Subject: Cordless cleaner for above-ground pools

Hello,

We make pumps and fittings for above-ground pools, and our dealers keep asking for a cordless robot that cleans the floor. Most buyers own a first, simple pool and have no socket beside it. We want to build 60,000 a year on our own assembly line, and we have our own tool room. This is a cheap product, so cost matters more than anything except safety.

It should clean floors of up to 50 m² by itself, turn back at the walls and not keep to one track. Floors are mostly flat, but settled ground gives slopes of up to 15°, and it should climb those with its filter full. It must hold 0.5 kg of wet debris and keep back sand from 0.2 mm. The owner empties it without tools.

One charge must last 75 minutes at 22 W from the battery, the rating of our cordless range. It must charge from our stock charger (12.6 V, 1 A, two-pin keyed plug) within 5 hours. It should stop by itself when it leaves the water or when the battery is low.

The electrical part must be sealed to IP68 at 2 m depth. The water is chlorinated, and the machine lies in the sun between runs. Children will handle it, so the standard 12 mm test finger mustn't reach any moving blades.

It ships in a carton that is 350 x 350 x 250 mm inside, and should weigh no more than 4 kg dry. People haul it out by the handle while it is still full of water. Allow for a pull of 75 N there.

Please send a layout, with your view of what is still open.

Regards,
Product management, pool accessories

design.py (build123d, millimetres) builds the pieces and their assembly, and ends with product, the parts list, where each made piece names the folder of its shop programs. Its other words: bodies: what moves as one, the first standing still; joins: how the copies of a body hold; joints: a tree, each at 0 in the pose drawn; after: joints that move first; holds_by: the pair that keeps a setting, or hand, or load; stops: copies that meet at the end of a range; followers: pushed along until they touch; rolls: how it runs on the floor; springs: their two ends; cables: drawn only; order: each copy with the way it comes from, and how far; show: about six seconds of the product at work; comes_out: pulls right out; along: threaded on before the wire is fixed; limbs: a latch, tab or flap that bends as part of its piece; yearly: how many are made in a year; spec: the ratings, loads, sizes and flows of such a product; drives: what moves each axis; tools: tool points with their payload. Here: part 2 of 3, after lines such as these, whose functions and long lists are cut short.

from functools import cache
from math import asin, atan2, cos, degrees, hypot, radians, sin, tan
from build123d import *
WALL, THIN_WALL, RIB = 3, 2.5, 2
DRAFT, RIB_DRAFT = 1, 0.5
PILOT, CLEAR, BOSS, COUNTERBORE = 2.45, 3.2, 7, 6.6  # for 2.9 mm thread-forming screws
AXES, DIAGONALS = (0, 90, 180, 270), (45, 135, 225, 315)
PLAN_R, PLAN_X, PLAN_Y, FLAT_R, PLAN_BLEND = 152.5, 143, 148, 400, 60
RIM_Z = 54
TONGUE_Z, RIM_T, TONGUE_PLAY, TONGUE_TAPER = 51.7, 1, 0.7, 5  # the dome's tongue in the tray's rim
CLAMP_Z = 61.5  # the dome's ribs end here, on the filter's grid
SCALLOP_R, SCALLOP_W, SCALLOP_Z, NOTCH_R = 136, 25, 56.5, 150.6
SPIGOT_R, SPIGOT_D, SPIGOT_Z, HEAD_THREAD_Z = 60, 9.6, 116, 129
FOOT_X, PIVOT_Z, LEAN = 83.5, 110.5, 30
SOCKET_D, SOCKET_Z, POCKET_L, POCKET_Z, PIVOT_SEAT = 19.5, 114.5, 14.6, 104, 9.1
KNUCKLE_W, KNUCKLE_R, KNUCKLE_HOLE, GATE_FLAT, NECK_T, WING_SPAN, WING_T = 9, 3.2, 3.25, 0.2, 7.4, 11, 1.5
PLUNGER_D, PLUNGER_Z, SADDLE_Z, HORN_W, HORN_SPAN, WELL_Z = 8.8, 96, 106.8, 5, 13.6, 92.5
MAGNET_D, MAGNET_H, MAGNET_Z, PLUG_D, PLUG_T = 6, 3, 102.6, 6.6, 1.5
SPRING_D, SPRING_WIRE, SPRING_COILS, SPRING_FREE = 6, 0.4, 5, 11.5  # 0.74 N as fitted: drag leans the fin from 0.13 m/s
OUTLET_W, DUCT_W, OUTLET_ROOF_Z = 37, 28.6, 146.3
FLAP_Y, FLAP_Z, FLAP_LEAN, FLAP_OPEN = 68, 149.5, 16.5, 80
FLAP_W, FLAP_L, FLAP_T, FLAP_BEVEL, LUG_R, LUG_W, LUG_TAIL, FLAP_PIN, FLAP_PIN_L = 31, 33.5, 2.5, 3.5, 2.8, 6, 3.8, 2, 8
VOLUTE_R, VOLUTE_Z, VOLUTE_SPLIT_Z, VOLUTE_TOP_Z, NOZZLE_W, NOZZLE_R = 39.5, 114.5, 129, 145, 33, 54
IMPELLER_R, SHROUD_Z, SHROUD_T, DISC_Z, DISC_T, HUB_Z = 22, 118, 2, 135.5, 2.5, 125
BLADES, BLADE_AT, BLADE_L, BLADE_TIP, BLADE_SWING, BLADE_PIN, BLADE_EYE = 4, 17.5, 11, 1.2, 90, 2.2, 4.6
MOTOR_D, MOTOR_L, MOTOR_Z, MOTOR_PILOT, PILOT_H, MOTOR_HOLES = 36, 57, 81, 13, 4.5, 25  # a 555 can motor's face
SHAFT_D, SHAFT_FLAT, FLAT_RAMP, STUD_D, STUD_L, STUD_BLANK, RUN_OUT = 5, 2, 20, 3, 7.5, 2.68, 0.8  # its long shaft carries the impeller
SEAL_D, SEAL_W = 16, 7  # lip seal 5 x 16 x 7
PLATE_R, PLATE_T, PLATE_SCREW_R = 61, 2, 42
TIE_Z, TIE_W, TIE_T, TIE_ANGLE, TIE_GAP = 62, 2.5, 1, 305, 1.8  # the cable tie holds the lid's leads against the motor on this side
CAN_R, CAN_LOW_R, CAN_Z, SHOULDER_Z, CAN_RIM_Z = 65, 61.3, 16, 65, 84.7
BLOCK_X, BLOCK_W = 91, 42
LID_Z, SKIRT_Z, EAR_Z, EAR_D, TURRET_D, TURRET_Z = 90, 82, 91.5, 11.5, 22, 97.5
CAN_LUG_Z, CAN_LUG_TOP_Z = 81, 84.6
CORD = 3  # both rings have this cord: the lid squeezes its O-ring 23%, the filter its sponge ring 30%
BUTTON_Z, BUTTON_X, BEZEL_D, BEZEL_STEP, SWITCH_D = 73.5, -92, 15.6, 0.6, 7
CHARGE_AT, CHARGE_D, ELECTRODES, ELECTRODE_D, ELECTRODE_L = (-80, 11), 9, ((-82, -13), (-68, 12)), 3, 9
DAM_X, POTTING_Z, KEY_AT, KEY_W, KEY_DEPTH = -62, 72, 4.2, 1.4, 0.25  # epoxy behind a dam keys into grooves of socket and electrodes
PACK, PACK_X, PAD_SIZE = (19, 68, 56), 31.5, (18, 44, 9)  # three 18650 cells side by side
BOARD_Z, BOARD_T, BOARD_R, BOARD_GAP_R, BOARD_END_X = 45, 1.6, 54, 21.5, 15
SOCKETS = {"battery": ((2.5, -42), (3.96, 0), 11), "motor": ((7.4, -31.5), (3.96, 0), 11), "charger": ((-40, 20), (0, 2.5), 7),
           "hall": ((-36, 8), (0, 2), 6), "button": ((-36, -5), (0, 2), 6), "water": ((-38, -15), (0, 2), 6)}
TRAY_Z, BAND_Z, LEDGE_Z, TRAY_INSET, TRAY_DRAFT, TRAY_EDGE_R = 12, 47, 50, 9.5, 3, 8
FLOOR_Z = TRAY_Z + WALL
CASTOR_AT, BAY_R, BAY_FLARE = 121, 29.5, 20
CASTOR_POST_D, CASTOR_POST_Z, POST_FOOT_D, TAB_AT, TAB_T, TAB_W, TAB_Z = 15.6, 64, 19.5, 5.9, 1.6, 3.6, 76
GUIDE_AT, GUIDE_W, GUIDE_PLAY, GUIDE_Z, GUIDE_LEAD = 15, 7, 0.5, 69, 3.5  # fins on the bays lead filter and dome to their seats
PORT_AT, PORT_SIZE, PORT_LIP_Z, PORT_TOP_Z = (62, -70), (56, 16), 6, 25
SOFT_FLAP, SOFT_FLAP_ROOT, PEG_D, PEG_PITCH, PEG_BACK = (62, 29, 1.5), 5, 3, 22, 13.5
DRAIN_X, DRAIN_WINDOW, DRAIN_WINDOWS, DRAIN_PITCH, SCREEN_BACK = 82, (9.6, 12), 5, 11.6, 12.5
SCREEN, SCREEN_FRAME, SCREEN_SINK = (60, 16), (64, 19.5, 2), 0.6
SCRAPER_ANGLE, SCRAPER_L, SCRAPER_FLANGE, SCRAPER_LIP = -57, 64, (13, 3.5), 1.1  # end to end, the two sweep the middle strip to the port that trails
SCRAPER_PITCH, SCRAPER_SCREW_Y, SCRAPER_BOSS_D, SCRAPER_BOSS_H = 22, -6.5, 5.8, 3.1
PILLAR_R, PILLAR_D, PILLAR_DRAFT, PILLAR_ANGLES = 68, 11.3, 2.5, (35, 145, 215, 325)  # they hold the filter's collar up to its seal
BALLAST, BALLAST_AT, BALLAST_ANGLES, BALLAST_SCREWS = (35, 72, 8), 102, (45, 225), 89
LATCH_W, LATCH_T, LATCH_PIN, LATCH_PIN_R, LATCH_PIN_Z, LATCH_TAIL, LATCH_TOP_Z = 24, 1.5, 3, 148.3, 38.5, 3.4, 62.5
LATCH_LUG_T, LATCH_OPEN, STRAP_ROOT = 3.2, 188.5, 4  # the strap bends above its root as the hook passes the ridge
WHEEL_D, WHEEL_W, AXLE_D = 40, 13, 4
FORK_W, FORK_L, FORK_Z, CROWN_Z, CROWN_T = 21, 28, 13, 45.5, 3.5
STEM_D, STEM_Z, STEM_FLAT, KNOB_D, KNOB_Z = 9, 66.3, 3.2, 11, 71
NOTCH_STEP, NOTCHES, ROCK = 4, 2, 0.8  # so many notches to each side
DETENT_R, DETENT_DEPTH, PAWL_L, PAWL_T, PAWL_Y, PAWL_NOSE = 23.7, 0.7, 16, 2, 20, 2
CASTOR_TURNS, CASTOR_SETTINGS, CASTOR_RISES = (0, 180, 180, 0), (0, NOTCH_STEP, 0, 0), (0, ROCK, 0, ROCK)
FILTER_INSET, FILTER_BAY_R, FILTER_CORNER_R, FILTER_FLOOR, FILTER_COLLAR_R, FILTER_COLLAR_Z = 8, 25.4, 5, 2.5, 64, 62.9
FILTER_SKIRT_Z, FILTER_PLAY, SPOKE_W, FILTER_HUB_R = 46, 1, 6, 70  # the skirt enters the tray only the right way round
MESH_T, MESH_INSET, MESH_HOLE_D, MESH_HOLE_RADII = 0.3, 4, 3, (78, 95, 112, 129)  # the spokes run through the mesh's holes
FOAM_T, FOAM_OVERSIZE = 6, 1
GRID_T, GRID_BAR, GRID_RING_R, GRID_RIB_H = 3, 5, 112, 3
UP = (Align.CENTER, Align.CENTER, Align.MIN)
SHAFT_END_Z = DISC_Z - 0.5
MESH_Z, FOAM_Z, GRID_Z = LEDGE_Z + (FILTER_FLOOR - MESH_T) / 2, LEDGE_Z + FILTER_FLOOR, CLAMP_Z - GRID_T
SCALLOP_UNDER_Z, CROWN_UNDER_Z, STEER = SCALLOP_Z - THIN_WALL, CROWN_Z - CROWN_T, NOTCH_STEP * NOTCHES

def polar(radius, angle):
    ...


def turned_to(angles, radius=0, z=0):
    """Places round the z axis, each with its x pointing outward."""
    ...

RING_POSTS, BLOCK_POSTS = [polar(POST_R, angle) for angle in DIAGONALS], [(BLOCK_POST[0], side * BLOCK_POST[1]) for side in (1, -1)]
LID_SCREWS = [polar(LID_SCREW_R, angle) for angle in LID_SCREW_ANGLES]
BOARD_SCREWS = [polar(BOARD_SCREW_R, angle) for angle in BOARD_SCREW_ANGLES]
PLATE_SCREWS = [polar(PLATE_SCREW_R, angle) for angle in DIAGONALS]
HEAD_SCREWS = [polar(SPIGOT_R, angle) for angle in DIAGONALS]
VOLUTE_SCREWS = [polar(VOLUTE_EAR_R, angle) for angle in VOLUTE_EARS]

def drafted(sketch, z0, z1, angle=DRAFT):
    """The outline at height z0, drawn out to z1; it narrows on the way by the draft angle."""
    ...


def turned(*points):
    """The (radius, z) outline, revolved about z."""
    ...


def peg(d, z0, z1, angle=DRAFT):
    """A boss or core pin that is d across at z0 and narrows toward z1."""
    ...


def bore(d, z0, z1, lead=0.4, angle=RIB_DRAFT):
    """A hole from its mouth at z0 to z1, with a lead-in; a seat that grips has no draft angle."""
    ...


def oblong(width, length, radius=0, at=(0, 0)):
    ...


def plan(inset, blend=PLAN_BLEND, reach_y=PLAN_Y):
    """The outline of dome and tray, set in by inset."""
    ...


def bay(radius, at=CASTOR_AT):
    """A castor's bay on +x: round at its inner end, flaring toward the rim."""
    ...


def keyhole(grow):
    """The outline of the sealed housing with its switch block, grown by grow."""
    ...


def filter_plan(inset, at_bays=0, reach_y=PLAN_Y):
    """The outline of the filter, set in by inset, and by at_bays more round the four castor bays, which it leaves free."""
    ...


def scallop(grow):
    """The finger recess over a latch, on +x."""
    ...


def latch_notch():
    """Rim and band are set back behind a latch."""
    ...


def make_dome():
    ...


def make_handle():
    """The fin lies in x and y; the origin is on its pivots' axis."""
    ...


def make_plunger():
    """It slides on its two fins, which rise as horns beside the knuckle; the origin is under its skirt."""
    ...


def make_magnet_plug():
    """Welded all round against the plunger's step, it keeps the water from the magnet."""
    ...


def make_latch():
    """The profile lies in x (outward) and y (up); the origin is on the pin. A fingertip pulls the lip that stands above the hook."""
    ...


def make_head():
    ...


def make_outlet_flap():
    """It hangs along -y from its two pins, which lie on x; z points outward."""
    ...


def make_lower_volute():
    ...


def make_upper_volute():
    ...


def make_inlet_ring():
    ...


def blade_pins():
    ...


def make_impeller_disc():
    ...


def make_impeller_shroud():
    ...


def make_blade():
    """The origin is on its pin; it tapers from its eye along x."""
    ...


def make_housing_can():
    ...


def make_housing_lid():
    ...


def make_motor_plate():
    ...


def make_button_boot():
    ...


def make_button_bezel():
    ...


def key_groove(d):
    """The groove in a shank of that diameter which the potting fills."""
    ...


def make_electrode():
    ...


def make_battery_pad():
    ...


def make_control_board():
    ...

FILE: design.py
# Tray

def tray_body(inset, top):
    """The tray below its band as a solid, set in by inset."""
    with BuildPart() as body:
        add(drafted(plan(TRAY_INSET + inset), top, TRAY_Z + inset, TRAY_DRAFT))
        fillet(body.edges().group_by(Axis.Z)[0], TRAY_EDGE_R - inset)
    return body.part


def ballast_plan(grow):
    return oblong(BALLAST[0] + 2 * grow, BALLAST[1] + 2 * grow, max(grow - 0.7, 0))


PORTS = [Rot(0, 0, angle) * Pos(*PORT_AT) for angle in (0, 180)]
INLET_FLAPS = [port * Pos(0, -PEG_BACK, PORT_TOP_Z) for port in PORTS]
DRAIN_FLAPS = [place * Rot(0, 0, 90) * Rot(0, 180, 0) for place in turned_to((0, 180), DRAIN_X, TRAY_Z)]
SCREENS = [place * Rot(0, 0, 90) for place in turned_to((0, 180), DRAIN_X - SCREEN_BACK, FLOOR_Z - SCREEN_SINK)]
SCRAPERS = turned_to((SCRAPER_ANGLE, SCRAPER_ANGLE + 180), SCRAPER_L / 2 + 0.1, TRAY_Z)
SCRAPER_HOLES = [Pos(k * SCRAPER_PITCH, SCRAPER_SCREW_Y) for k in (-1, 0, 1)]
SCRAPER_BOSSES = [scraper * hole for scraper in SCRAPERS for hole in SCRAPER_HOLES]
BAYS = [Pos(*polar(CASTOR_AT, angle)) * Rot(0, 0, turn) for angle, turn in zip(AXES, CASTOR_TURNS)]
BALLASTS = turned_to(BALLAST_ANGLES, BALLAST_AT)
BALLAST_TOP_Z = FLOOR_Z + BALLAST[2]


def tray_room():
    """The hollow of the tray, round its bays, ports and pockets."""
    width, length = PORT_SIZE
    with BuildPart() as room:
        add(tray_body(WALL, LEDGE_Z))
        add(drafted(plan(WALL), TONGUE_Z - 0.2, LEDGE_Z))
        add(drafted(plan(RIM_T), RIM_Z, TONGUE_Z - 0.2, TONGUE_TAPER))
        with Locations(*turned_to(AXES)):
            add(drafted(bay(BAY_R + WALL + 0.7), TRAY_Z, LEDGE_Z), mode=Mode.SUBTRACT)
        with Locations(*PORTS):
            add(drafted(oblong(width + 6, length + 14.4, 3, (0, -4.4)), TRAY_Z, PORT_TOP_Z), mode=Mode.SUBTRACT)
        with Locations(*BALLASTS):
            with BuildPart(mode=Mode.PRIVATE) as pocket:
                add(drafted(ballast_plan(3.2), TRAY_Z, BALLAST_TOP_Z, RIB_DRAFT))
                with GridLocations(0, BALLAST_SCREWS, 1, 2):
                    add(peg(BOSS + 0.6, TRAY_Z, BALLAST_TOP_Z, RIB_DRAFT))
                add(drafted(oblong(3, BALLAST_SCREWS), TRAY_Z, BALLAST_TOP_Z, RIB_DRAFT))
                add(drafted(ballast_plan(0.5), BALLAST_TOP_Z, TRAY_Z, RIB_DRAFT), mode=Mode.SUBTRACT)
                with GridLocations(0, BALLAST_SCREWS, 1, 2):
                    add(bore(PILOT, BALLAST_TOP_Z, FLOOR_Z + 1), mode=Mode.SUBTRACT)
            add(pocket.part, mode=Mode.SUBTRACT)
        with Locations(*turned_to(PILLAR_ANGLES, PILLAR_R)):
            add(peg(PILLAR_D, TRAY_Z, LEDGE_Z, PILLAR_DRAFT), mode=Mode.SUBTRACT)
    return room.part


def latch_lug():
    """The profile lies in x (outward) and z; the origin is under the pin."""
    reach = NOTCH_R + 0.9 - LATCH_PIN_R
    with BuildPart() as lug:
        add(drafted(oblong(reach + 7.5, LATCH_LUG_T, at=((reach - 7.5) / 2, 0)), BAND_Z, LATCH_PIN_Z - 4.2, RIB_DRAFT))
        fillet(lug.edges().group_by(Axis.Z)[0].sort_by(Axis.X)[-1], 3.5)
    return lug.part


def pawl_nose():
    """The corners of a pawl's nose on +y."""
    half = PAWL_NOSE / 2
    return [(half, PAWL_Y - PAWL_T), (half, DETENT_R - half), (0, DETENT_R), (-half, DETENT_R - half), (-half, PAWL_Y)]


def comb():
    """The notched rib on +y of a castor's stem; its two ends stop the pawl."""
    def sector(radius, half_angle):
        with BuildSketch(mode=Mode.PRIVATE) as outline:
            Polygon((0, 0), polar(2 * radius, 90 - half_angle), polar(2 * radius, 90 + half_angle), align=None)
            Circle(radius, mode=Mode.INTERSECT)
        return outline.sketch

    with BuildSketch() as outline:
        add(sector(DETENT_R + RIB, STEER + 6))
        Circle(PAWL_Y + 2, mode=Mode.SUBTRACT)
        add(sector(DETENT_R - DETENT_DEPTH, STEER), mode=Mode.SUBTRACT)
        with PolarLocations(0, 2 * NOTCHES + 1, -STEER, 2 * STEER, endpoint=True):
            Polygon(*pawl_nose(), align=None, mode=Mode.SUBTRACT)
    return drafted(outline.sketch, BAND_Z, CROWN_UNDER_Z, RIB_DRAFT)


def guide():
    """A fin beside a castor's stem, for the flank of a bay that runs along x on +y."""
    edge = FILTER_BAY_R - GUIDE_PLAY
    with BuildPart() as fin:
        add(drafted(oblong(RIB, GUIDE_W, at=(0, edge - GUIDE_W / 2)), LEDGE_Z, GUIDE_Z, RIB_DRAFT))
        top = fin.faces().sort_by(Axis.Z)[-1]
        chamfer(top.edges().sort_by(Axis.Y)[-1], GUIDE_LEAD, GUIDE_Z - CLAMP_Z - (RIM_Z - TONGUE_Z), reference=top)
    return fin.part


def drain_windows(z0, z1):
    with BuildPart() as windows:
        with GridLocations(DRAIN_PITCH, 0, DRAIN_WINDOWS, 1):
            add(drafted(oblong(*DRAIN_WINDOW, 1), z0, z1))
    return windows.part


@cache
def make_tray():
    width, length = PORT_SIZE
    with BuildPart() as tray:
        add(tray_body(0, BAND_Z))
        add(drafted(plan(0), RIM_Z, BAND_Z))
        with Locations(*turned_to(DIAGONALS, LATCH_PIN_R)), GridLocations(0, LATCH_W + LATCH_LUG_T + 0.6, 1, 2):
            add(latch_lug())
        with Locations(*PORTS):  # the suction ports' lips
            add(drafted(oblong(width + 5, length + 5, 4), TRAY_Z, PORT_LIP_Z))
        add(tray_room(), mode=Mode.SUBTRACT)
        with Locations(*turned_to(DIAGONALS)):
            add(latch_notch(), mode=Mode.SUBTRACT)
            add(drafted(oblong(10, SCALLOP_W, at=(NOTCH_R + 2, 0)), TONGUE_Z - 0.2, RIM_Z + 1, 0), mode=Mode.SUBTRACT)
            with Locations(Pos(LATCH_PIN_R, 0, LATCH_PIN_Z) * Rot(90, 0, 0)):
                Cylinder(LATCH_PIN / 2 - 0.03, LATCH_W + 12, mode=Mode.SUBTRACT)
        # castor bays, each with the post for a stem and its tab, the comb for the pawl, and two guides
        with Locations(*turned_to(AXES)):
            add(drafted(bay(BAY_R + 0.65), TRAY_Z - 1, BAND_Z), mode=Mode.SUBTRACT)
        for place, rise in zip(turned_to(AXES, CASTOR_AT), CASTOR_RISES):
            with Locations(place):
                add(peg(POST_FOOT_D, LEDGE_Z, LEDGE_Z + 0.8, 30))
                add(peg(CASTOR_POST_D, LEDGE_Z, CASTOR_POST_Z + rise))
                add(peg(CASTOR_POST_D - 2, BAND_Z, CROWN_Z + rise))
                add(drafted(oblong(TAB_T, TAB_W, at=(-TAB_AT - TAB_T / 2, 0)), CASTOR_POST_Z - 1, TAB_Z, RIB_DRAFT))
                add(peg(STEM_D + 0.4, CROWN_Z + rise, CASTOR_POST_Z + rise, RIB_DRAFT), mode=Mode.SUBTRACT)
                add(peg(STEM_D + 1.2, CROWN_Z + rise, CROWN_Z + rise + 0.5, 45), mode=Mode.SUBTRACT)
        with Locations(*BAYS):
            add(comb())
        with Locations(*turned_to(AXES, CASTOR_AT)), Locations(Rot(0, 0, BAY_FLARE) * Pos(GUIDE_AT, 0), Rot(0, 0, 180 - BAY_FLARE) * Pos(-GUIDE_AT, 0)):
            add(guide())
        # suction ports, drains and the holes for the soft flaps' pegs
        with Locations(*PORTS):
            add(drafted(oblong(width + 0.6, length + 0.6, 2), PORT_LIP_Z, PORT_TOP_Z), mode=Mode.SUBTRACT)
            add(drafted(oblong(width + 0.6, 5.8, 1, (0, -PEG_BACK - 0.2)), TRAY_Z, PORT_TOP_Z - WALL), mode=Mode.SUBTRACT)
        with Locations(*INLET_FLAPS, *DRAIN_FLAPS), GridLocations(PEG_PITCH, 0, 3, 1):
            add(peg(PEG_D, 0, -WALL, 0), mode=Mode.SUBTRACT)
        with Locations(*SCREENS):
            add(drafted(oblong(SCREEN_FRAME[0] + 0.3, SCREEN_FRAME[1] + 0.3, 2), SCREEN_SINK, 0), mode=Mode.SUBTRACT)
            add(drain_windows(SCREEN_SINK - WALL, 0), mode=Mode.SUBTRACT)
        with Locations(*SCRAPER_BOSSES):
            add(peg(SCRAPER_BOSS_D, 0, -SCRAPER_BOSS_H))
            add(bore(PILOT, -SCRAPER_BOSS_H, WALL, 0.2), mode=Mode.SUBTRACT)
        with Locations(*turned_to(PILLAR_ANGLES, PILLAR_R)):
            add(peg(PILLAR_D - 4.6, TRAY_Z, LEDGE_Z - THIN_WALL, PILLAR_DRAFT), mode=Mode.SUBTRACT)
    return tray.part


@cache
def make_soft_flap():
    """Inlet and drain flap: it lies on z = 0, its pegs point down, and it bends at the groove beside them."""
    width, length, thick = SOFT_FLAP
    with BuildPart() as flap:
        extrude(oblong(width, length, 2, (0, length / 2 - SOFT_FLAP_ROOT)), amount=thick)
        add(drafted(oblong(width + 4, 2.6, at=(0, SOFT_FLAP_ROOT - 1)), thick, thick - 0.7, 45), mode=Mode.SUBTRACT)
        with GridLocations(PEG_PITCH, 0, 3, 1):
            add(turned((0, 0), (PEG_D / 2, 0), (PEG_D / 2, -WALL), (PEG_D / 2 + 0.6, -WALL), (PEG_D / 2 + 0.6, -WALL - 0.5), (0.8, -WALL - 2.8), (0, -WALL - 2.8)))
    return flap.part


@cache
def make_drain_mesh():
    with BuildPart() as mesh:
        extrude(oblong(*SCREEN, 1), amount=MESH_T)
    return mesh.part


@cache
def make_drain_frame():
    """Welded into the tray's floor, it pinches the mesh in its rebate."""
    length, width, thick = SCREEN_FRAME
    with BuildPart() as frame:
        add(drafted(oblong(length, width, 2), 0, thick))
        add(drafted(oblong(SCREEN[0] + 0.3, SCREEN[1] + 0.3, 1), 0, MESH_T), mode=Mode.SUBTRACT)
        add(drain_windows(thick, MESH_T), mode=Mode.SUBTRACT)
    return frame.part


@cache
def make_scraper():
    """Its flange hangs under z = 0, where the screws squeeze it down to their bosses; the thin lip on y = 0 brushes the floor and trails either way."""
    width, thick = SCRAPER_FLANGE
    with BuildPart() as scraper:
        add(drafted(oblong(SCRAPER_L, width, 0.4, (0, 1 - width / 2)), 0, -thick))
        add(drafted(oblong(SCRAPER_L - 0.4, SCRAPER_LIP), -thick, -TRAY_Z))
        with Locations(*SCRAPER_HOLES):
            add(peg(SCRAPER_BOSS_D + 0.1, 0, -thick), mode=Mode.SUBTRACT)
    return scraper.part


@cache
def make_ballast():
    with BuildPart() as ballast:
        Box(*BALLAST, align=UP)
    return ballast.part


@cache
def make_ballast_cover():
    with BuildPart() as cover:
        with BuildSketch():
            add(ballast_plan(3.1))
            SlotCenterToCenter(BALLAST_SCREWS, BOSS + 1, rotation=90)
            with GridLocations(0, BALLAST_SCREWS, 1, 2):
                Circle(CLEAR / 2, mode=Mode.SUBTRACT)
        extrude(amount=WALL)
    return cover.part


# Castors: the origin is under the wheel, on the stem's axis, and the pawl is on +y

@cache
def make_castor_fork():
    outline, root = oblong(FORK_W, FORK_L), -PAWL_L - WALL
    with BuildSketch() as pawl:  # it bends only between two notches, so it doesn't creep
        Polygon(*pawl_nose(), (root, PAWL_Y), (root, PAWL_Y - 4), (1 - FORK_W / 2, 6), (1 - FORK_W / 2, FORK_L / 2 - 2.5),
                (-PAWL_L, PAWL_Y - PAWL_T - 2), (-PAWL_L, PAWL_Y - PAWL_T), align=None)
        fillet(pawl.vertices().group_by(Axis.X)[0], 1.5)
        fillet(pawl.vertices().sort_by_distance((-PAWL_L, PAWL_Y - PAWL_T, 0))[0], 0.8)
    with BuildPart() as fork:
        add(drafted(outline, CROWN_UNDER_Z, CROWN_Z, RIB_DRAFT))
        add(drafted(outline, CROWN_UNDER_Z, FORK_Z, RIB_DRAFT))
        fillet(fork.edges().filter_by(Axis.X).group_by(Axis.Z)[0], 9)
        fillet(fork.edges().filter_by(Axis.X).group_by(Axis.Z)[-1], 2)
        add(drafted(oblong(WHEEL_W + 2.2, 2 * FORK_L), FORK_Z - 1, CROWN_UNDER_Z, RIB_DRAFT), mode=Mode.SUBTRACT)
        add(drafted(pawl.sketch, CROWN_UNDER_Z, CROWN_Z, RIB_DRAFT))
        add(peg(STEM_D, CROWN_Z, STEM_Z, RIB_DRAFT))
        with Locations(*turned_to(AXES, STEM_FLAT, CASTOR_POST_Z)):
            Box(2, STEM_D, 5, align=(Align.MIN, Align.CENTER, Align.MIN), mode=Mode.SUBTRACT)
        add(bore(2.9, STEM_Z, CROWN_Z - 0.5), mode=Mode.SUBTRACT)
        with Locations(Pos(0, 0, WHEEL_D / 2) * Rot(0, 90, 0)):
            Cylinder(AXLE_D / 2 - 0.04, FORK_W + 2, mode=Mode.SUBTRACT)
    return fork.part


@cache
def make_castor_collar():
    """It sits on the stem's square, and keeps the castor in its post."""
    z = CASTOR_POST_Z + 0.25
    with BuildPart() as collar:
        add(peg(KNOB_D, z, STEM_Z + 1.7))
        add(peg(6.4, STEM_Z + 1.7, KNOB_Z))
        with BuildSketch(Plane.XY.offset(z)):
            Circle(STEM_D / 2 - 0.05)
            Rectangle(2 * STEM_FLAT + 0.15, 2 * STEM_FLAT + 0.15, mode=Mode.INTERSECT)
        extrude(amount=STEM_Z - z, mode=Mode.SUBTRACT)
        add(peg(3.7, z, KNOB_Z, 0), mode=Mode.SUBTRACT)
    return collar.part


@cache
def make_wheel():
    """It turns about z, with the origin in its middle."""
    radius, half = WHEEL_D / 2, WHEEL_W / 2
    with BuildPart() as wheel:
        with BuildSketch(Plane.XZ):
            with BuildLine():
                inside = [(radius - 1, half), (radius - 3.2, half), (radius - 3.5, 1.4), (4.9, 1.4), (4.7, half + 0.5), (AXLE_D / 2 + 0.45, half + 0.5), (AXLE_D / 2 + 0.12, half)]
                Polyline(*inside, *[(r, -z) for r, z in reversed(inside)])
                ThreePointArc((radius - 1, -half), (radius, 0), (radius - 1, half))
            make_face()
        revolve(axis=Axis.Z)
        with PolarLocations(radius / 2 + 0.5, 6, 30):
            for side in (1, -1):
                add(drafted(oblong(radius - 6, 1.8), 0, side * (half - 1)))
    return wheel.part


# Filter

@cache
def make_filter_frame():
    """The origin is under the mesh, which lies in the middle of its floor; skirt and ribs stiffen it against the suction of a clogged filter."""
    foot, under, floor, notch, lip, top = (z - MESH_Z for z in (FILTER_SKIRT_Z, LEDGE_Z, FOAM_Z, SCALLOP_UNDER_Z, GRID_Z, FILTER_COLLAR_Z))
    skirt = TRAY_INSET + WALL + FILTER_PLAY - FILTER_INSET
    at_bays = BAY_R + WALL + FILTER_PLAY - FILTER_BAY_R - skirt
    with BuildSketch() as windows:
        add(filter_plan(skirt + RIB + 0.2, at_bays))
        Circle(FILTER_HUB_R, mode=Mode.SUBTRACT)
        with Locations(*turned_to(AXES[:2] + DIAGONALS[:2])):
            Rectangle(2 * PLAN_R, SPOKE_W, mode=Mode.SUBTRACT)
    with BuildPart() as hollow:
        add(drafted(filter_plan(skirt + RIB - 0.1, at_bays), foot, under))
        with Locations(*turned_to(AXES + DIAGONALS, FILTER_COLLAR_R - 1.5 + PLAN_R / 4)):
            add(drafted(oblong(PLAN_R / 2, RIB), under, foot), mode=Mode.SUBTRACT)
    with BuildPart() as frame:
        add(drafted(filter_plan(0), under, lip))
        add(drafted(filter_plan(RIB), lip, floor), mode=Mode.SUBTRACT)
        with Locations(*turned_to(DIAGONALS)):  # the dome's scallops bear on the lip in these notches
            add(drafted(scallop(THIN_WALL + 1), lip, notch), mode=Mode.SUBTRACT)
        add(drafted(filter_plan(skirt, at_bays), under, foot))
        add(hollow.part, mode=Mode.SUBTRACT)
        add(drafted(windows.sketch, under, floor, 0), mode=Mode.SUBTRACT)
        add(peg(2 * FILTER_COLLAR_R + 0.4, floor, top))
        add(peg(2 * CAN_LOW_R + 0.7, top, under), mode=Mode.SUBTRACT)
        add(make_filter_mesh(), mode=Mode.SUBTRACT)
    return frame.part


@cache
def make_filter_mesh():
    with BuildPart() as mesh:
        with BuildSketch():
            add(filter_plan(MESH_INSET))
            Circle(FILTER_COLLAR_R + 1, mode=Mode.SUBTRACT)
            with Locations(*turned_to(AXES, MESH_HOLE_RADII[0]), *[place for radius in MESH_HOLE_RADII for place in turned_to(DIAGONALS, radius)]):
                Circle(MESH_HOLE_D / 2, mode=Mode.SUBTRACT)
        extrude(amount=MESH_T)
    return mesh.part


@cache
def make_filter_foam():
    """It is wedged between lip and collar, and notched for the dome's scallops."""
    with BuildPart() as foam:
        with BuildSketch():
            add(filter_plan(RIB - FOAM_OVERSIZE))
            Circle(FILTER_COLLAR_R + 0.2 - FOAM_OVERSIZE, mode=Mode.SUBTRACT)
            with Locations(*turned_to(DIAGONALS)):
                add(scallop(THIN_WALL + 0.5), mode=Mode.SUBTRACT)
        extrude(amount=FOAM_T)
    return foam.part


@cache
def make_filter_grid():
    """It lies on the frame's lip, any way round, and keeps the foam down."""
    with BuildSketch() as windows:
        add(filter_plan(GRID_BAR, 0, PLAN_X))
        Circle(GRID_RING_R + GRID_BAR / 2, mode=Mode.SUBTRACT)
        with BuildSketch():
            add(filter_plan(GRID_BAR, 0, PLAN_X))
            Circle(GRID_RING_R - GRID_BAR / 2, mode=Mode.INTERSECT)
        Circle(FILTER_HUB_R, mode=Mode.SUBTRACT)
        with Locations(*turned_to(DIAGONALS)):
            add(scallop(THIN_WALL + 1 + GRID_BAR), mode=Mode.SUBTRACT)
        with Locations(*turned_to(DIAGONALS[:2])):
            Rectangle(2 * PLAN_R, SPOKE_W, mode=Mode.SUBTRACT)
    with BuildPart() as grid:
        with BuildSketch():
            add(filter_plan(0, 0, PLAN_X))
            Circle(FILTER_COLLAR_R + 0.7, mode=Mode.SUBTRACT)
            with Locations(*turned_to(DIAGONALS)):
                add(scallop(THIN_WALL + 1), mode=Mode.SUBTRACT)
            add(windows.sketch, mode=Mode.SUBTRACT)
        extrude(amount=GRID_T)
        rib = SCALLOP_R - FILTER_COLLAR_R - 2 * GRID_BAR
        with Locations(*turned_to(DIAGONALS, FILTER_COLLAR_R + 3 + rib / 2)):
            add(drafted(oblong(rib, RIB), GRID_T, GRID_T + GRID_RIB_H))
    return grid.part


# Springs and bought parts

SPRING_L = MAGNET_Z - PLUG_T - WELL_Z
PIVOT_SHANK, PIVOT_THREAD = 14, 6
PACK_Z = CAN_Z + WALL
TERMINAL_Y, TERMINAL_Z = 13, MOTOR_Z - MOTOR_L - 1.5
TAG_PITCH, CHARGE_L, CHARGE_PITCH = 1.6, 9, 3.2


def ring(outside, inside, height):
    return turned((inside / 2, 0), (outside / 2, 0), (outside / 2, height), (inside / 2, height))


@cache
def make_fin_spring():
    return ring(SPRING_D, SPRING_D - 2 * SPRING_WIRE, SPRING_L)


@cache
def screw(d, length, head_d, head_h, tip):
    """A pan head screw with a cross recess; the origin is under its head."""
    with BuildPart() as pan:
        add(turned((0, -length), (0.1 * d if tip > 1 else d / 2 - tip, -length), (d / 2, tip - length), (d / 2, 0), (head_d / 2, 0), (head_d / 2, 0.55 * head_h), (0.32 * head_d, head_h), (0, head_h)))
        with Locations((0, 0, 0.45 * head_h)), PolarLocations(0, 2, angular_range=180):
            Box(0.5 * head_d, 0.13 * head_d, head_h, align=UP, mode=Mode.SUBTRACT)
    return pan.part


def make_long_screw():
    return screw(2.9, 13, 5.5, 2.4, 2.3)


def make_head_screw():
    return screw(2.9, 25, 5.5, 2.4, 2.3)


def make_lug_screw():
    return screw(2.9, 19, 5.5, 2.4, 2.3)


def make_short_screw():
    return screw(2.9, 9.5, 5.5, 2.4, 2.3)


@cache
def make_scraper_screw():
    with BuildPart() as collared:
        add(screw(2.9, 6.5, 5.6, 2.35, 2.3))
        add(peg(7.5, 0, 0.6, 0))
    return collared.part


def make_castor_screw():
    return screw(3.5, 13, 6.6, 2.9, 2.8)


def make_motor_screw():
    return screw(3, 6, 5.6, 2.4, 0.35)


@cache
def make_pivot_screw():
    with BuildPart() as pivot:
        add(screw(2.5, PIVOT_SHANK + PIVOT_THREAD, 5.5, 2, 1.2))
        add(peg(3, 0, -PIVOT_SHANK, 0))
    return pivot.part


@cache
def make_lock_nut():
    with BuildPart() as nut:
        with BuildSketch():
            RegularPolygon(2.75, 6, major_radius=False)
        extrude(amount=2.4)
        add(turned((0, 2.4), (2.6, 2.4), (2.6, 3.5), (2.2, 4), (0, 4)))
        add(peg(STUD_D, 0, 4, 0), mode=Mode.SUBTRACT)
    return nut.part


@cache
def dowel(d, length):
    # The knurl on one end bites into the plastic: a flap pin goes in knurl first, so that its plain end runs in the cheek, the others knurl last. It is drawn plain
    return turned((0, 0), (0.4 * d, 0), (d / 2, d / 10), (d / 2, length - d / 10), (0.4 * d, length), (0, length))


def make_flap_pin():
    return dowel(FLAP_PIN, FLAP_PIN_L)


def make_latch_pin():
    return dowel(LATCH_PIN, 30)


def make_axle():
    return dowel(AXLE_D, 20)


@cache
def make_magnet():
    return peg(MAGNET_D, 0, MAGNET_H, 0)


@cache
def make_motor():
    """The can with its flux ring, vents and terminals; the origin is on its face."""
    radius = MOTOR_D / 2
    with BuildPart() as motor:
        add(turned((0, PILOT_H), (MOTOR_PILOT / 2, PILOT_H), (MOTOR_PILOT / 2, 0), (radius - 1, 0), (radius, -1), (radius, -10), (radius + 1, -10), (radius + 1, -42), (radius, -42),
                   (radius, -MOTOR_L), (6, -MOTOR_L), (5.5, -MOTOR_L - 2.5), (0, -MOTOR_L - 2.5)))
        with GridLocations(0, MOTOR_HOLES, 1, 2):
            add(peg(3, 0, -5, 0), mode=Mode.SUBTRACT)
        with Locations((0, 0, -MOTOR_L + 8)), PolarLocations(radius, 4, 45):
            Box(4, 7, 4, mode=Mode.SUBTRACT)
        with Locations((0, 0, TERMINAL_Z - MOTOR_Z)), GridLocations(0, 2 * TERMINAL_Y, 1, 2):
            Box(3.8, 0.5, 3)
        add(peg(SHAFT_D + 0.06, PILOT_H, -MOTOR_L - 1, 0), mode=Mode.SUBTRACT)
    return motor.part


@cache
def make_motor_shaft():
    """The origin is on the motor's face. The flat, on +x, runs out in a ramp that lets the seal's lip pass."""
    radius, hub, end, neck = SHAFT_D / 2, HUB_Z - MOTOR_Z, SHAFT_END_Z - MOTOR_Z, STUD_BLANK / 2
    with BuildPart() as shaft:
        add(turned((0, -MOTOR_L - 0.9), (radius, -MOTOR_L - 0.9), (radius, end - 0.8), (radius - 0.3, end), (neck, end), (neck, end + RUN_OUT), (STUD_D / 2, end + RUN_OUT),
                   (STUD_D / 2, end + STUD_L - 0.4), (neck - 0.25, end + STUD_L), (0, end + STUD_L)))
        with BuildSketch(Plane.XZ):
            Polygon((SHAFT_FLAT, end), (SHAFT_FLAT, hub), (SHAFT_FLAT + 1, hub - 1 / tan(radians(FLAT_RAMP))), (SHAFT_FLAT + 1, end), align=None)
        extrude(amount=radius, both=True, mode=Mode.SUBTRACT)
    return shaft.part


@cache
def make_cable_tie():
    """Drawn tight round the motor and the leads, which lie on +x; its head is on -x."""
    radius = MOTOR_D / 2 + 1 + TIE_GAP / 2
    with BuildPart() as tie:
        with Locations((TIE_GAP / 2, 0)):
            add(ring(2 * (radius + TIE_T), 2 * radius, TIE_W))
        with Locations((-MOTOR_D / 2 - 1.2, 0, TIE_W / 2)):
            Box(3.5, 4.5, 4.5, align=(Align.MAX, Align.CENTER, Align.CENTER))
    return tie.part


@cache
def make_shaft_seal():
    """Its open side and its lip face the water."""
    lip = SHAFT_D / 2 - 0.15
    return turned((3, 0), (SEAL_D / 2 + 0.1, 0), (SEAL_D / 2 + 0.1, SEAL_W), (6.6, SEAL_W), (6.6, 1.8), (4.4, 1.8), (4.2, 6), (3, 6), (lip, 5), (3, 3))


@cache
def make_housing_seal():
    """An O-ring, as it lies in the lid's groove."""
    path = keyhole(-WALL / 2).wire()
    with BuildPart() as seal:
        with BuildSketch(Plane(path @ 0, z_dir=path % 0)):
            Circle(CORD / 2)
        sweep(path=path)
    return seal.part


@cache
def make_filter_seal():
    """As it lies, stretched over the can and glued under its shoulder."""
    with BuildPart() as seal:
        Torus(CAN_LOW_R - 0.1 + CORD / 2, CORD / 2)
    return seal.part


@cache
def make_battery_pack():
    with BuildPart() as pack:
        with BuildSketch(Plane.XZ):
            RectangleRounded(PACK[0], PACK[2], 7, align=(Align.CENTER, Align.MIN))
        extrude(amount=PACK[1] / 2, both=True)
    return pack.part


@cache
def make_switch():
    """The origin is under its flange, and z points out of the housing. Its lamp shines through the boot; two tags are the contact's, two the lamp's."""
    with BuildPart() as switch:
        add(turned((0, -10), (SWITCH_D / 2 - 0.3, -10), (SWITCH_D / 2, -9.5), (SWITCH_D / 2, 0), (4.1, 0), (4.1, 1), (2, 1), (2, 3.4), (0, 3.4)))
        with Locations((0, 0, -11.5)), GridLocations(0, TAG_PITCH, 1, 4):
            Box(1.6, 0.4, 3)
    return switch.part

@cache
def make_charging_socket():
    """Two bare pins in a keyed mouth that opens downward, so that it drains."""
    with BuildPart() as socket:
        add(turned((0, -1.5), (6, -1.5), (6, 0), (CHARGE_D / 2, 0), (CHARGE_D / 2, CHARGE_L), (0, CHARGE_L)))
        add(key_groove(CHARGE_D), mode=Mode.SUBTRACT)
        add(peg(7, -1.5, 3.5, 0), mode=Mode.SUBTRACT)
        with Locations((3.2, 0, -1.5)):
            Box(1.6, 1.4, 5, align=UP)
        with GridLocations(0, CHARGE_PITCH, 1, 2):
            add(peg(1.2, -0.5, CHARGE_L + 2, 0))
    return socket.part


@cache
def make_potting():
    """Epoxy, poured into the switch block behind the dam."""
    floor = SHOULDER_Z + WALL
    with BuildPart() as potting:
        add(drafted(keyhole(-WALL), CAN_RIM_Z + 0.1, floor))
        with Locations((DAM_X - RIB / 2, 0, floor)):
            Box(BLOCK_X, 2 * BLOCK_W, POTTING_Z - floor, align=(Align.MAX, Align.CENTER, Align.MIN), mode=Mode.INTERSECT)
        add(BUTTON * make_switch(), mode=Mode.SUBTRACT)
        with Locations((*CHARGE_AT, SHOULDER_Z)):
            add(peg(CHARGE_D, 0, CHARGE_L, 0) - key_groove(CHARGE_D), mode=Mode.SUBTRACT)
        with Locations(*[(x, y, SHOULDER_Z) for x, y in ELECTRODES]):
            add(make_electrode(), mode=Mode.SUBTRACT)
    return potting.part


@cache
def make_hall_sensor():
    with BuildPart() as sensor:
        Box(3, 4.1, 1.5, align=(Align.CENTER, Align.CENTER, Align.MAX))
        with Locations((3, 0, -0.9)), GridLocations(0, 1.3, 1, 3):
            Box(3, 0.4, 0.4)
    return sensor.part


# Where the copies stand

FLIP, ON_X = Rot(180, 0, 0), Rot(0, 90, 0)
CASTORS = [place * Pos(0, 0, rise) * Rot(0, 0, setting) for place, rise, setting in zip(BAYS, CASTOR_RISES, CASTOR_SETTINGS)]
AXLES = [castor * Pos(0, 0, WHEEL_D / 2) * ON_X for castor in CASTORS]
LATCHES = [place * Rot(90, 0, 0) for place in turned_to(DIAGONALS, LATCH_PIN_R, LATCH_PIN_Z)]
FLAP_PINS = [place * Pos(0, -FLAP_Y, FLAP_Z) for place in turned_to((0, 180))]
BUTTON = Pos(BUTTON_X, 0, BUTTON_Z) * Rot(0, -90, 0)
HALL_AT = (-FOOT_X + 1.5, 0, LID_Z - WALL)

if __name__ == "__main__":
    assembly = Compound(children=[
        Location() * make_tray(),  # Tray-1
        *[place * Pos(0, 0, FLOOR_Z) * make_ballast() for place in BALLASTS],  # Ballast
        *[place * Pos(0, 0, BALLAST_TOP_Z) * make_ballast_cover() for place in BALLASTS],  # Ballast cover
        *[place * Pos(0, side * BALLAST_SCREWS / 2, BALLAST_TOP_Z + WALL) * make_short_screw() for place in BALLASTS for side in (1, -1)],  # Short screw
        *[place * make_soft_flap() for place in INLET_FLAPS],  # Inlet flap
        *[place * make_soft_flap() for place in DRAIN_FLAPS],  # Drain flap
        *[place * make_drain_mesh() for place in SCREENS],  # Drain mesh
        *[place * make_drain_frame() for place in SCREENS],  # Drain frame
        *[place * make_scraper() for place in SCRAPERS],  # Scraper
        *[place * Pos(0, 0, -SCRAPER_BOSS_H) * FLIP * make_scraper_screw() for place in SCRAPER_BOSSES],  # Scraper screw
        *[place * make_castor_fork() for place in CASTORS],  # Castor fork
        *[place * make_wheel() for place in AXLES],  # Wheel
        *[place * Pos(0, 0, -10) * make_axle() for place in AXLES],  # Axle
        *[place * make_castor_collar() for place in CASTORS],  # Castor collar
        *[place * Pos(0, 0, KNOB_Z) * make_castor_screw() for place in CASTORS],  # Castor screw
        *[place * make_latch() for place in LATCHES],  # Latch
        *[place * Pos(0, 0, -15) * make_latch_pin() for place in LATCHES],  # Latch pin
        Pos(0, 0, MESH_Z) * make_filter_frame(),  # Filter frame-1
        Pos(0, 0, MESH_Z) * make_filter_mesh(),  # Filter mesh-1
        Pos(0, 0, FOAM_Z) * make_filter_foam(),  # Filter foam-1
        Pos(0, 0, GRID_Z) * make_filter_grid(),  # Filter grid-1
        Location() * make_dome(),  # Dome-1
        Location() * make_head(),  # Head-1
        *[Pos(x, y, SPIGOT_Z - THIN_WALL) * FLIP * make_head_screw() for x, y in HEAD_SCREWS],  # Head screw
        *[place * Rot(90 - FLAP_LEAN, 0, 0) * make_outlet_flap() for place in FLAP_PINS],  # Outlet flap
        *[place * Rot(0, turn, 0) * Pos(0, 0, OUTLET_W / 2 - 0.6 - FLAP_PIN_L) * make_flap_pin() for place in FLAP_PINS for turn in (90, -90)],  # Flap pin
        Pos(0, 0, PIVOT_Z) * Rot(90, 0, 0) * make_handle(),  # Handle-1
        *[place * ON_X * make_pivot_screw() for place in turned_to((0, 180), FOOT_X + PIVOT_SEAT, PIVOT_Z)],  # Pivot screw
        Pos(-FOOT_X, 0, PLUNGER_Z) * make_plunger(),  # Plunger-1
        Pos(-FOOT_X, 0, MAGNET_Z) * make_magnet(),  # Magnet-1
        Pos(-FOOT_X, 0, MAGNET_Z - PLUG_T) * make_magnet_plug(),  # Magnet plug-1
        Pos(-FOOT_X, 0, WELL_Z) * make_fin_spring(),  # Fin spring-1
        Location() * make_lower_volute(),  # Lower volute-1
        Location() * make_upper_volute(),  # Upper volute-1
        *[Pos(x, y, VOLUTE_SPLIT_Z + THIN_WALL) * make_short_screw() for x, y in VOLUTE_SCREWS],  # Short screw
        Location() * make_inlet_ring(),  # Inlet ring-1
        Location() * make_impeller_disc(),  # Impeller disc-1
        Pos(0, 0, SHROUD_Z) * make_impeller_shroud(),  # Impeller shroud-1
        *[pin * Pos(0, 0, SHROUD_Z + SHROUD_T + 0.2) * Rot(0, 0, -BLADE_SWING) * make_blade() for pin in blade_pins()],  # Blade
        Pos(0, 0, DISC_Z + DISC_T) * make_lock_nut(),  # Lock nut-1
        Pos(0, 0, LID_Z) * make_shaft_seal(),  # Shaft seal-1
        Pos(0, 0, MOTOR_Z) * make_motor(),  # Motor-1
        Pos(0, 0, MOTOR_Z) * make_motor_shaft(),  # Motor shaft-1
        Pos(0, 0, TIE_Z) * Rot(0, 0, TIE_ANGLE) * make_cable_tie(),  # Cable tie-1
        Pos(0, 0, MOTOR_Z) * make_motor_plate(),  # Motor plate-1
        *[Pos(0, side * MOTOR_HOLES / 2, MOTOR_Z + PLATE_T) * make_motor_screw() for side in (1, -1)],  # Motor screw
        *[Pos(x, y, MOTOR_Z) * FLIP * make_short_screw() for x, y in PLATE_SCREWS],  # Short screw
        Location() * make_housing_lid(),  # Housing lid-1
        Location() * make_housing_can(),  # Housing can-1
        Pos(0, 0, (CAN_RIM_Z + LID_Z - WALL) / 2) * make_housing_seal(),  # Housing seal-1
        Pos(0, 0, SHOULDER_Z + 0.1 - CORD / 2) * make_filter_seal(),  # Filter seal-1
        *[Pos(x, y, SKIRT_Z + WALL) * make_long_screw() for x, y in LID_SCREWS],  # Long screw
        *[Pos(x, y, EAR_Z - WALL) * FLIP * make_long_screw() for x, y in RING_POSTS],  # Long screw
        *[Pos(x, y, CAN_LUG_Z) * FLIP * make_lug_screw() for x, y in BLOCK_POSTS],  # Lug screw
        Pos(0, 0, BOARD_Z) * make_control_board(),  # Control board-1
        *[Pos(x, y, BOARD_Z + BOARD_T) * make_short_screw() for x, y in BOARD_SCREWS],  # Short screw
        Pos(PACK_X, 0, PACK_Z) * make_battery_pack(),  # Battery pack-1
        Pos(PACK_X, 0, (PACK_Z + PACK[2] + MOTOR_Z - PAD_SIZE[2]) / 2) * make_battery_pad(),  # Battery pad-1
        BUTTON * make_switch(),  # Switch-1
        BUTTON * make_button_boot(),  # Button boot-1
        BUTTON * make_button_bezel(),  # Button bezel-1
        Pos(*CHARGE_AT, SHOULDER_Z) * make_charging_socket(),  # Charging socket-1
        *[Pos(x, y, SHOULDER_Z) * make_electrode() for x, y in ELECTRODES],  # Electrode
        Location() * make_potting(),  # Potting-1
        Pos(*HALL_AT) * make_hall_sensor(),  # Hall sensor-1
    ])


# The product

def copies(piece, first, last):
    return [f"{piece}-{k}" for k in range(first, last + 1)]


def made(material, finish, folder=None, **more):
    return {"material": material, "finish": finish, "folder": folder, **more}


def put(names, way=None, travel=None, **more):
    step = {"put": [names] if isinstance(names, str) else names, **more}
    return {**step, "from": list(way), "travel": travel} if way else step


def hinge(name, on, at, axis, limits=None, **more):
    joint = {"name": name, "type": "hinge", "on": on, "moves": name, "at": list(at), "axis": list(axis), **more}
    return {**joint, "range": list(limits)} if limits else joint


def lead(colour, d, socket, pin, *way):
    """A wire in the sealed housing: through its (point, direction) pairs, and down into that pin of a socket on the board."""
    (x, y), (dx, dy), height = SOCKETS[socket]
    x, y, z = x + (pin - 1) * dx, y + (pin - 1) * dy, BOARD_Z + BOARD_T + height
    return {"d": d, "finish": f"{colour} plastic", "through": [["top", list(point), list(heading)] for point, heading in (*way, ((x, y, z + 3), BELOW), ((x, y, z), BELOW))]}


WHITE, CYAN, BLACK, GREY, TINT = "white plastic", "#12d8f5 plastic", "black plastic", "light grey plastic", "#00a8d8 clear plastic"
ABOVE, BELOW, EAST, WEST, NORTH, SOUTH = (0, 0, 1), (0, 0, -1), (1, 0, 0), (-1, 0, 0), (0, 1, 0), (0, -1, 0)
COVER_SCREWS, EAR_SCREWS, MOUNT_SCREWS, PCB_SCREWS = copies("Short screw", 1, 4), copies("Short screw", 5, 8), copies("Short screw", 9, 12), copies("Short screw", 13, 15)
CAP_SCREWS, HOUSING_SCREWS, BLOCK_SCREWS, HANGER_SCREWS = copies("Head screw", 1, 4), copies("Long screw", 1, 8), copies("Lug screw", 1, 2), copies("Long screw", 9, 12)
FOUR, TWO = (1, 2, 3, 4), (1, 2)
OUTWARD = [(*polar(1, angle), 0) for angle in DIAGONALS]
TANGENT = [(*polar(1, angle + 90), 0) for angle in DIAGONALS]

PLUNGER_TRAVEL = WING_SPAN / 2 * sin(radians(LEAN))
STEER_RANGES = [(-STEER - setting, STEER - setting) for setting in CASTOR_SETTINGS]
MOTOR = "555 brushed DC motor 12 V 22 W, 2600 rpm at 0.055 N m on 11 V, ball bearings, polished 316 shaft 5 x 54 with flat and M3 stud"

pieces = {
    "Tray": made("ASA", WHITE),
    "Dome": made("PC", TINT),
    "Head": made("ASA", WHITE),
    "Handle": made("PC", TINT),
    "Outlet flap": made("ASA", CYAN),
    "Latch": made("acetal (POM)", CYAN),
    "Plunger": made("acetal (POM)", WHITE),
    "Magnet plug": made("acetal (POM)", WHITE),
    "Fin spring": made("stainless steel 316", "stainless steel"),
    "Lower volute": made("ABS", GREY),
    "Upper volute": made("ABS", GREY),
    "Inlet ring": made("acetal (POM)", WHITE),
    "Impeller disc": made("acetal (POM)", BLACK, set=True),
    "Impeller shroud": made("acetal (POM)", BLACK),
    "Blade": made("acetal (POM)", WHITE),
    "Housing can": made("ABS", WHITE),
    "Housing lid": made("ABS", WHITE),
    "Motor plate": made("galvanised steel DX51D", "zinc steel"),
    "Control board": made("FR4", "green plastic"),
    "Battery pad": made("foam", "dark grey foam"),
    "Button boot": made("silicone", "#1e9be6 rubber"),  # translucent
    "Button bezel": made("ABS", WHITE),
    "Electrode": made("stainless steel 316", "stainless steel"),
    "Filter frame": made("PP", WHITE),
    "Filter mesh": made("fabric", "white fabric"),  # polyester, 180 micron
    "Filter foam": made("foam", "#2cc4f4 foam"),  # open-cell
    "Filter grid": made("PP", WHITE),
    "Drain mesh": made("fabric", "white fabric"),  # polyester, 180 micron
    "Drain frame": made("ASA", WHITE),
    "Castor fork": made("acetal (POM)", BLACK),
    "Castor collar": made("acetal (POM)", BLACK),
    "Wheel": made("acetal (POM)", BLACK),
    "Scraper": made("TPE", "dark grey rubber"),
    "Inlet flap": made("silicone", "light grey rubber", "soft_flap"),
    "Drain flap": made("silicone", "black rubber", "soft_flap"),
    "Ballast": made("mild steel S235", "black paint"),
    "Ballast cover": made("ASA", WHITE),
    "Motor": {"bought": MOTOR, "finish": "zinc steel", "material": "steel", "grams": 235,
              "threads": [{"male": False, "d": 3, "pitch": 0.5, "from": [0, y, 0], "to": [0, y, -5]} for y in (MOTOR_HOLES / 2, -MOTOR_HOLES / 2)]},
    "Motor shaft": {"bought": MOTOR, "finish": "stainless steel", "material": "stainless steel 316", "grams": 17,
                    "threads": [{"male": True, "d": STUD_D, "pitch": 0.5, "from": [0, 0, SHAFT_END_Z - MOTOR_Z + STUD_L], "to": [0, 0, SHAFT_END_Z - MOTOR_Z + RUN_OUT]}]},
    "Cable tie": {"bought": "cable tie 2.5 x 160, heat-stabilised", "finish": BLACK, "material": "PA6", "grams": 0.4, "flexible": True},
    "Potting": {"bought": "epoxy potting compound, two-part", "finish": BLACK, "material": "epoxy", "grams": 4},
    "Shaft seal": {"bought": "lip seal 5 x 16 x 7 NBR", "finish": "black rubber", "material": "rubber NBR", "grams": 2},
    "Housing seal": {"bought": "O-ring 140 x 3 silicone, 50 Shore A", "finish": "black rubber", "material": "silicone", "grams": 4},
    "Filter seal": {"bought": "closed-cell EPDM sponge cord ring 118 x 3", "finish": "black foam", "material": "foam", "grams": 1.4},
    "Battery pack": {"bought": "lithium-ion battery pack 3S1P 18650, 10.95 V 2.6 Ah, with protection board and thermistor", "finish": "blue plastic", "material": "PVC", "grams": 154},
    "Switch": {"bought": "push button switch 7 mm, momentary, 24 V 0.5 A, with red and green LED", "finish": BLACK, "material": "PA6", "grams": 2},
    "Charging socket": {"bought": "sealed two-pin charging socket 12.6 V 2 A", "finish": BLACK, "material": "PBT-GF30", "grams": 3},
    "Hall sensor": {"bought": "linear Hall sensor DRV5055A1, TO-92, 5 V", "finish": BLACK, "material": "epoxy", "grams": 0.2},
    "Magnet": {"bought": "MAGNET 6x3"},
    "Flap pin": {"bought": "knurled pin 2 x 8, A4, one end raised to 2.2", "material": "stainless steel 316", "finish": "stainless steel", "grams": 0.2},
    "Latch pin": {"bought": "knurled pin 3 x 30, A4, one end raised to 3.3", "material": "stainless steel 316", "finish": "stainless steel", "grams": 1.7},
    "Axle": {"bought": "knurled pin 4 x 20, A4, one end raised to 4.3", "material": "stainless steel 316", "finish": "stainless steel", "grams": 2},
    "Short screw": {"bought": "TAPPING 2.9x9.5", "material": "stainless steel 316", "finish": "stainless steel"},
    "Long screw": {"bought": "TAPPING 2.9x13", "material": "stainless steel 316", "finish": "stainless steel"},
    "Head screw": {"bought": "TAPPING 2.9x25", "material": "stainless steel 316", "finish": "stainless steel"},
    "Lug screw": {"bought": "TAPPING 2.9x19", "material": "stainless steel 316", "finish": "stainless steel"},
    "Scraper screw": {"bought": "tapping screw with collar, DIN 968, 2.9 x 6.5, A4", "material": "stainless steel 316", "finish": "stainless steel", "grams": 0.7,
                      "threads": [{"male": True, "d": 2.9, "pitch": -1.1, "from": [0, 0, 0], "to": [0, 0, -6.5]}]},
    "Castor screw": {"bought": "TAPPING 3.5x13", "material": "stainless steel 316", "finish": "blackened steel"},
    "Motor screw": {"bought": "ISO7045 M3x6", "material": "stainless steel 304", "finish": "stainless steel"},  # with threadlocker
    "Lock nut": {"bought": "ISO10511 M3", "material": "stainless steel 316", "finish": "stainless steel"},
    "Pivot screw": {"bought": "shoulder screw 3 x 14 with thread-forming tip 2.5 x 6, A4", "material": "stainless steel 316", "finish": "stainless steel", "grams": 1.3,
                    "threads": [{"male": True, "d": 2.5, "pitch": -1.1, "from": [0, 0, -PIVOT_SHANK], "to": [0, 0, -PIVOT_SHANK - PIVOT_THREAD]}]},
}
for name, piece in pieces.items():
    if "bought" not in piece:
        piece["folder"] = piece["folder"] or name.lower().replace(" ", "_")

# Supply: the pack gives 10.95 V (12.6 V full) through socket "battery" (10 A) and a slow 4 A fuse.
#   The charging socket (12.6 V, 1 A) reaches that rail through socket "charger" and two MOSFETs back to back. The controller closes them only while a charger
#   is there and the pack is between 0 and 45 deg C, so the pins are dead in the pool, and the cells get the full 4.2 V.
#   A regulator, fed by pack or charger, makes 5 V, 25 mA, for the controller, which feeds the Hall sensor only during a run.
# Motor: 2 A from an H-bridge of four MOSFETs (5.3 and 6.5 A), each on an output of its own; socket "motor" (10 A), two wires of 0.5 mm2.
#   A comparator on the 0.05 ohm shunt ends each pulse at 3.3 A (0.09 N m), from the start on; before a reversal all four are off for 1 ms.
# Inputs of the controller: Hall sensor ("hall"), water electrodes ("water"), the pack's thermistor ("battery", pin 3) and the button ("button"),
#   which arms the robot and stops the drive. The button's lamp (pins 3 and 4) is green for armed or full, and red for charging, flat or tripped.
# No wire leaves the sealed housing or crosses a joint; the electrodes' leads are spot-welded. The leads that come with the lid are tied to the motor,
#   and pass the board's opening with it; their loops lie above the board, and let them be plugged in with the lid lifted clear.
# Each lead ends in a crimped JST plug, and is drawn to its socket's mouth without it
PACK_END, LEAD_Z = -PACK[1] / 2, SHOULDER_Z + ELECTRODE_L


def tied(angle, z, d):
    """A point of a lead that lies on the motor's side."""
    return (*polar(MOTOR_D / 2 + 1.05 + d / 2, TIE_ANGLE + angle), z)


cables = [
    *[lead(colour, d, "battery", pin, ((PACK_X + 5 - 2.5 * pin, PACK_END, 74 - 2 * pin), SOUTH), ((21, -48 + 2.5 * pin, 75 - 2.5 * pin), WEST))
      for pin, colour, d in ((3, "white", 1), (2, "black", 1.5), (1, "red", 1.5))],
    *[lead(colour, 1.5, "motor", pin, ((0, side * TERMINAL_Y, TERMINAL_Z), EAST), *under, (tied(angle, 32, 1.5), ABOVE), (tied(angle, TIE_Z + 4, 1.5), ABOVE),
           ((2, -24 - 2 * pin, 76), WEST), ((-24, -12 - 2 * pin, 76), (-1, 0.6, 0)), ((-34 + 2 * pin, -24, 73 - 2 * pin), SOUTH), ((-6, -36 + 2 * pin, 70 - 2 * pin), (1, 0.3, 0)))
      for pin, colour, side, angle, under in ((1, "red", -1, 2, []), (2, "black", 1, 10, [((10, 2, TERMINAL_Z - 1), SOUTH)]))],
    *[lead(colour, 1.2, "charger", pin, ((CHARGE_AT[0], CHARGE_AT[1] + y, SHOULDER_Z + CHARGE_L + 2), ABOVE), ((-74, CHARGE_AT[1] + y, 80.5), EAST), ((-55, 15 + y, 75), (1, 0.4, -0.5)))
      for pin, colour, y in ((1, "red", -CHARGE_PITCH / 2), (2, "black", CHARGE_PITCH / 2))],
    *[lead("yellow", 1, "button", pin, ((BUTTON_X + 13, TAG_PITCH * (pin - 2.5), BUTTON_Z), EAST), ((DAM_X, 1.8 * (pin - 3), POTTING_Z + 3), EAST)) for pin in FOUR],
    *[lead("blue", 1, "water", pin, ((x, y, LEAD_Z), ABOVE), *over, ((-53, 2.5 * pin - 16, 74), (1, 0, -0.5)))
      for pin, (x, y), over in zip(TWO, ELECTRODES, ([((-75, -13, LEAD_Z + 4), EAST)], [((-67, 6, LEAD_Z + 4), SOUTH), ((-61, -10, LEAD_Z + 3.5), (1, -0.4, -0.2))]))],
    *[lead(colour, 0.8, "hall", pin, ((HALL_AT[0] + 4.5, 1.3 * (pin - 2), HALL_AT[2] - 0.9), EAST), ((-61, 1.3 * (pin - 2), 79.8), (1, 0, -0.3)),
           ((-20, -16 + pin, 79), (1, -1, 0)), ((-3, -23 + pin, 77), (1, 0, -0.4)), (tied(3 * pin - 19, TIE_Z + 4, 0.8), BELOW), (tied(3 * pin - 19, TIE_Z - 1, 0.8), BELOW),
           ((-10, -22 - pin, 56), (-1, 0.4, 0)), ((-23 - pin, 0, 60), NORTH), ((-12 - pin, 32, 64), NORTH), ((-24, 44 - pin, 66), WEST), ((-34 + pin, 28, 66), SOUTH))
      for pin, colour in ((1, "red"), (2, "black"), (3, "green"))],
]

product = {
    "name": "Cordless robotic pool cleaner",
    "yearly": 60000,
    "pieces": pieces,
    "bodies": {
        "tray": ["Tray-1"],
        "top": ["Dome-1", "Head-1", "Inlet ring-1", "Housing lid-1", "Housing can-1", "Housing seal-1", "Filter seal-1", "Shaft seal-1", "Motor-1", "Cable tie-1", "Potting-1",
                "Motor plate-1", "Control board-1", "Battery pack-1", "Battery pad-1", "Switch-1", "Button boot-1", "Button bezel-1", "Charging socket-1", "Hall sensor-1", "Fin spring-1",
                *copies("Electrode", 1, 2), *copies("Pivot screw", 1, 2), *copies("Motor screw", 1, 2),
                *MOUNT_SCREWS, *PCB_SCREWS, *CAP_SCREWS, *HOUSING_SCREWS, *BLOCK_SCREWS, *HANGER_SCREWS],
        "impeller": ["Motor shaft-1", "Impeller disc-1", "Impeller shroud-1", "Lock nut-1"],
        **{f"blade {k}": [f"Blade-{k}"] for k in FOUR},
        "volute": ["Lower volute-1", "Upper volute-1", *EAR_SCREWS],
        **{f"outlet {k}": [f"Outlet flap-{k}", *copies("Flap pin", 2 * k - 1, 2 * k)] for k in TWO},
        "fin": ["Handle-1"],
        "plunger": ["Plunger-1", "Magnet-1", "Magnet plug-1"],
        **{f"latch {k}": [f"Latch-{k}"] for k in FOUR},
        **{f"castor {k}": [f"Castor fork-{k}", f"Axle-{k}", f"Castor collar-{k}", f"Castor screw-{k}"] for k in FOUR},
        **{f"wheel {k}": [f"Wheel-{k}"] for k in FOUR},
    },
    "joins": [
        *[[f"{flap}-{k}", "Tray-1", "snap"] for flap in ("Inlet flap", "Drain flap") for k in TWO],
        *[[f"Latch pin-{k}", "Tray-1", "press"] for k in FOUR],
        *[[f"Axle-{k}", f"Castor fork-{k}", "press"] for k in FOUR],
        *[[f"Flap pin-{k}", f"Outlet flap-{(k + 1) // 2}", "press"] for k in FOUR],
        *[[f"Drain frame-{k}", "Tray-1", "weld"] for k in TWO],
        *[[name, "Housing can-1", "glue"] for name in ("Potting-1", "Switch-1", "Charging socket-1", "Electrode-1", "Electrode-2")],
        *[[name, "Potting-1", "glue"] for name in ("Charging socket-1", "Electrode-1", "Electrode-2")],
        ["Filter frame-1", "Filter mesh-1", "overmould"],
        ["Filter frame-1", "Tray-1", "rests"],  # with the latches shut, the dome's ribs clamp frame and grid
        ["Filter grid-1", "Filter frame-1", "rests"],
        ["Filter foam-1", "Filter frame-1", "press"],
        ["Impeller disc-1", "Impeller shroud-1", "stake"],
        ["Shaft seal-1", "Housing lid-1", "press"],
        ["Filter seal-1", "Housing can-1", "glue"],
        ["Button bezel-1", "Housing can-1", "weld"],
        ["Hall sensor-1", "Housing lid-1", "glue"],
        ["Magnet plug-1", "Plunger-1", "weld"],
        ["Cable tie-1", "Motor-1", "tie"],
        ["Battery pad-1", "Battery pack-1", "glue"],
    ],
    "joints": [
        {"name": "lift", "type": "slide", "on": "tray", "moves": "top", "at": [0, 0, RIM_Z], "axis": [0, 0, 1], "range": [0, 70], "comes_out": True, "holds_by": "hand",
         "after": {f"latch {k}": LATCH_OPEN for k in FOUR}},
        hinge("impeller", "top", (0, 0, MOTOR_Z), ABOVE),
        *[hinge(f"blade {k}", "impeller", pin.position + Vector(0, 0, DISC_Z), ABOVE, (0, 2 * BLADE_SWING), holds_by="load") for k, pin in zip(FOUR, blade_pins())],
        hinge("volute", "top", (0, 0, VOLUTE_Z), ABOVE, (-180, 0), holds_by="load"),
        *[hinge(f"outlet {k}", "top", pin.position, axis, (0, FLAP_OPEN), holds_by="load") for k, pin, axis in zip(TWO, FLAP_PINS, (WEST, EAST))],
        hinge("fin", "top", (0, 0, PIVOT_Z), EAST, (-LEAN, LEAN), holds_by="load"),
        {"name": "plunger", "type": "slide", "on": "top", "moves": "plunger", "at": [-FOOT_X, 0, PLUNGER_Z], "axis": [0, 0, 1], "range": [-round(PLUNGER_TRAVEL + 0.05, 1), 0]},
        *[hinge(f"latch {k}", "tray", pin.position, axis, (0, LATCH_OPEN), holds_by=[f"Latch-{k}", "Dome-1"]) for k, pin, axis in zip(FOUR, LATCHES, TANGENT)],
        *[hinge(f"castor {k}", "tray", castor.position + Vector(0, 0, CASTOR_POST_Z), ABOVE, limits, holds_by=[f"Castor fork-{k}", "Tray-1"])
          for k, castor, limits in zip(FOUR, CASTORS, STEER_RANGES)],
        *[hinge(f"wheel {k}", f"castor {k}", axle.position, Plane(axle).z_dir) for k, axle in zip(FOUR, AXLES)],
    ],
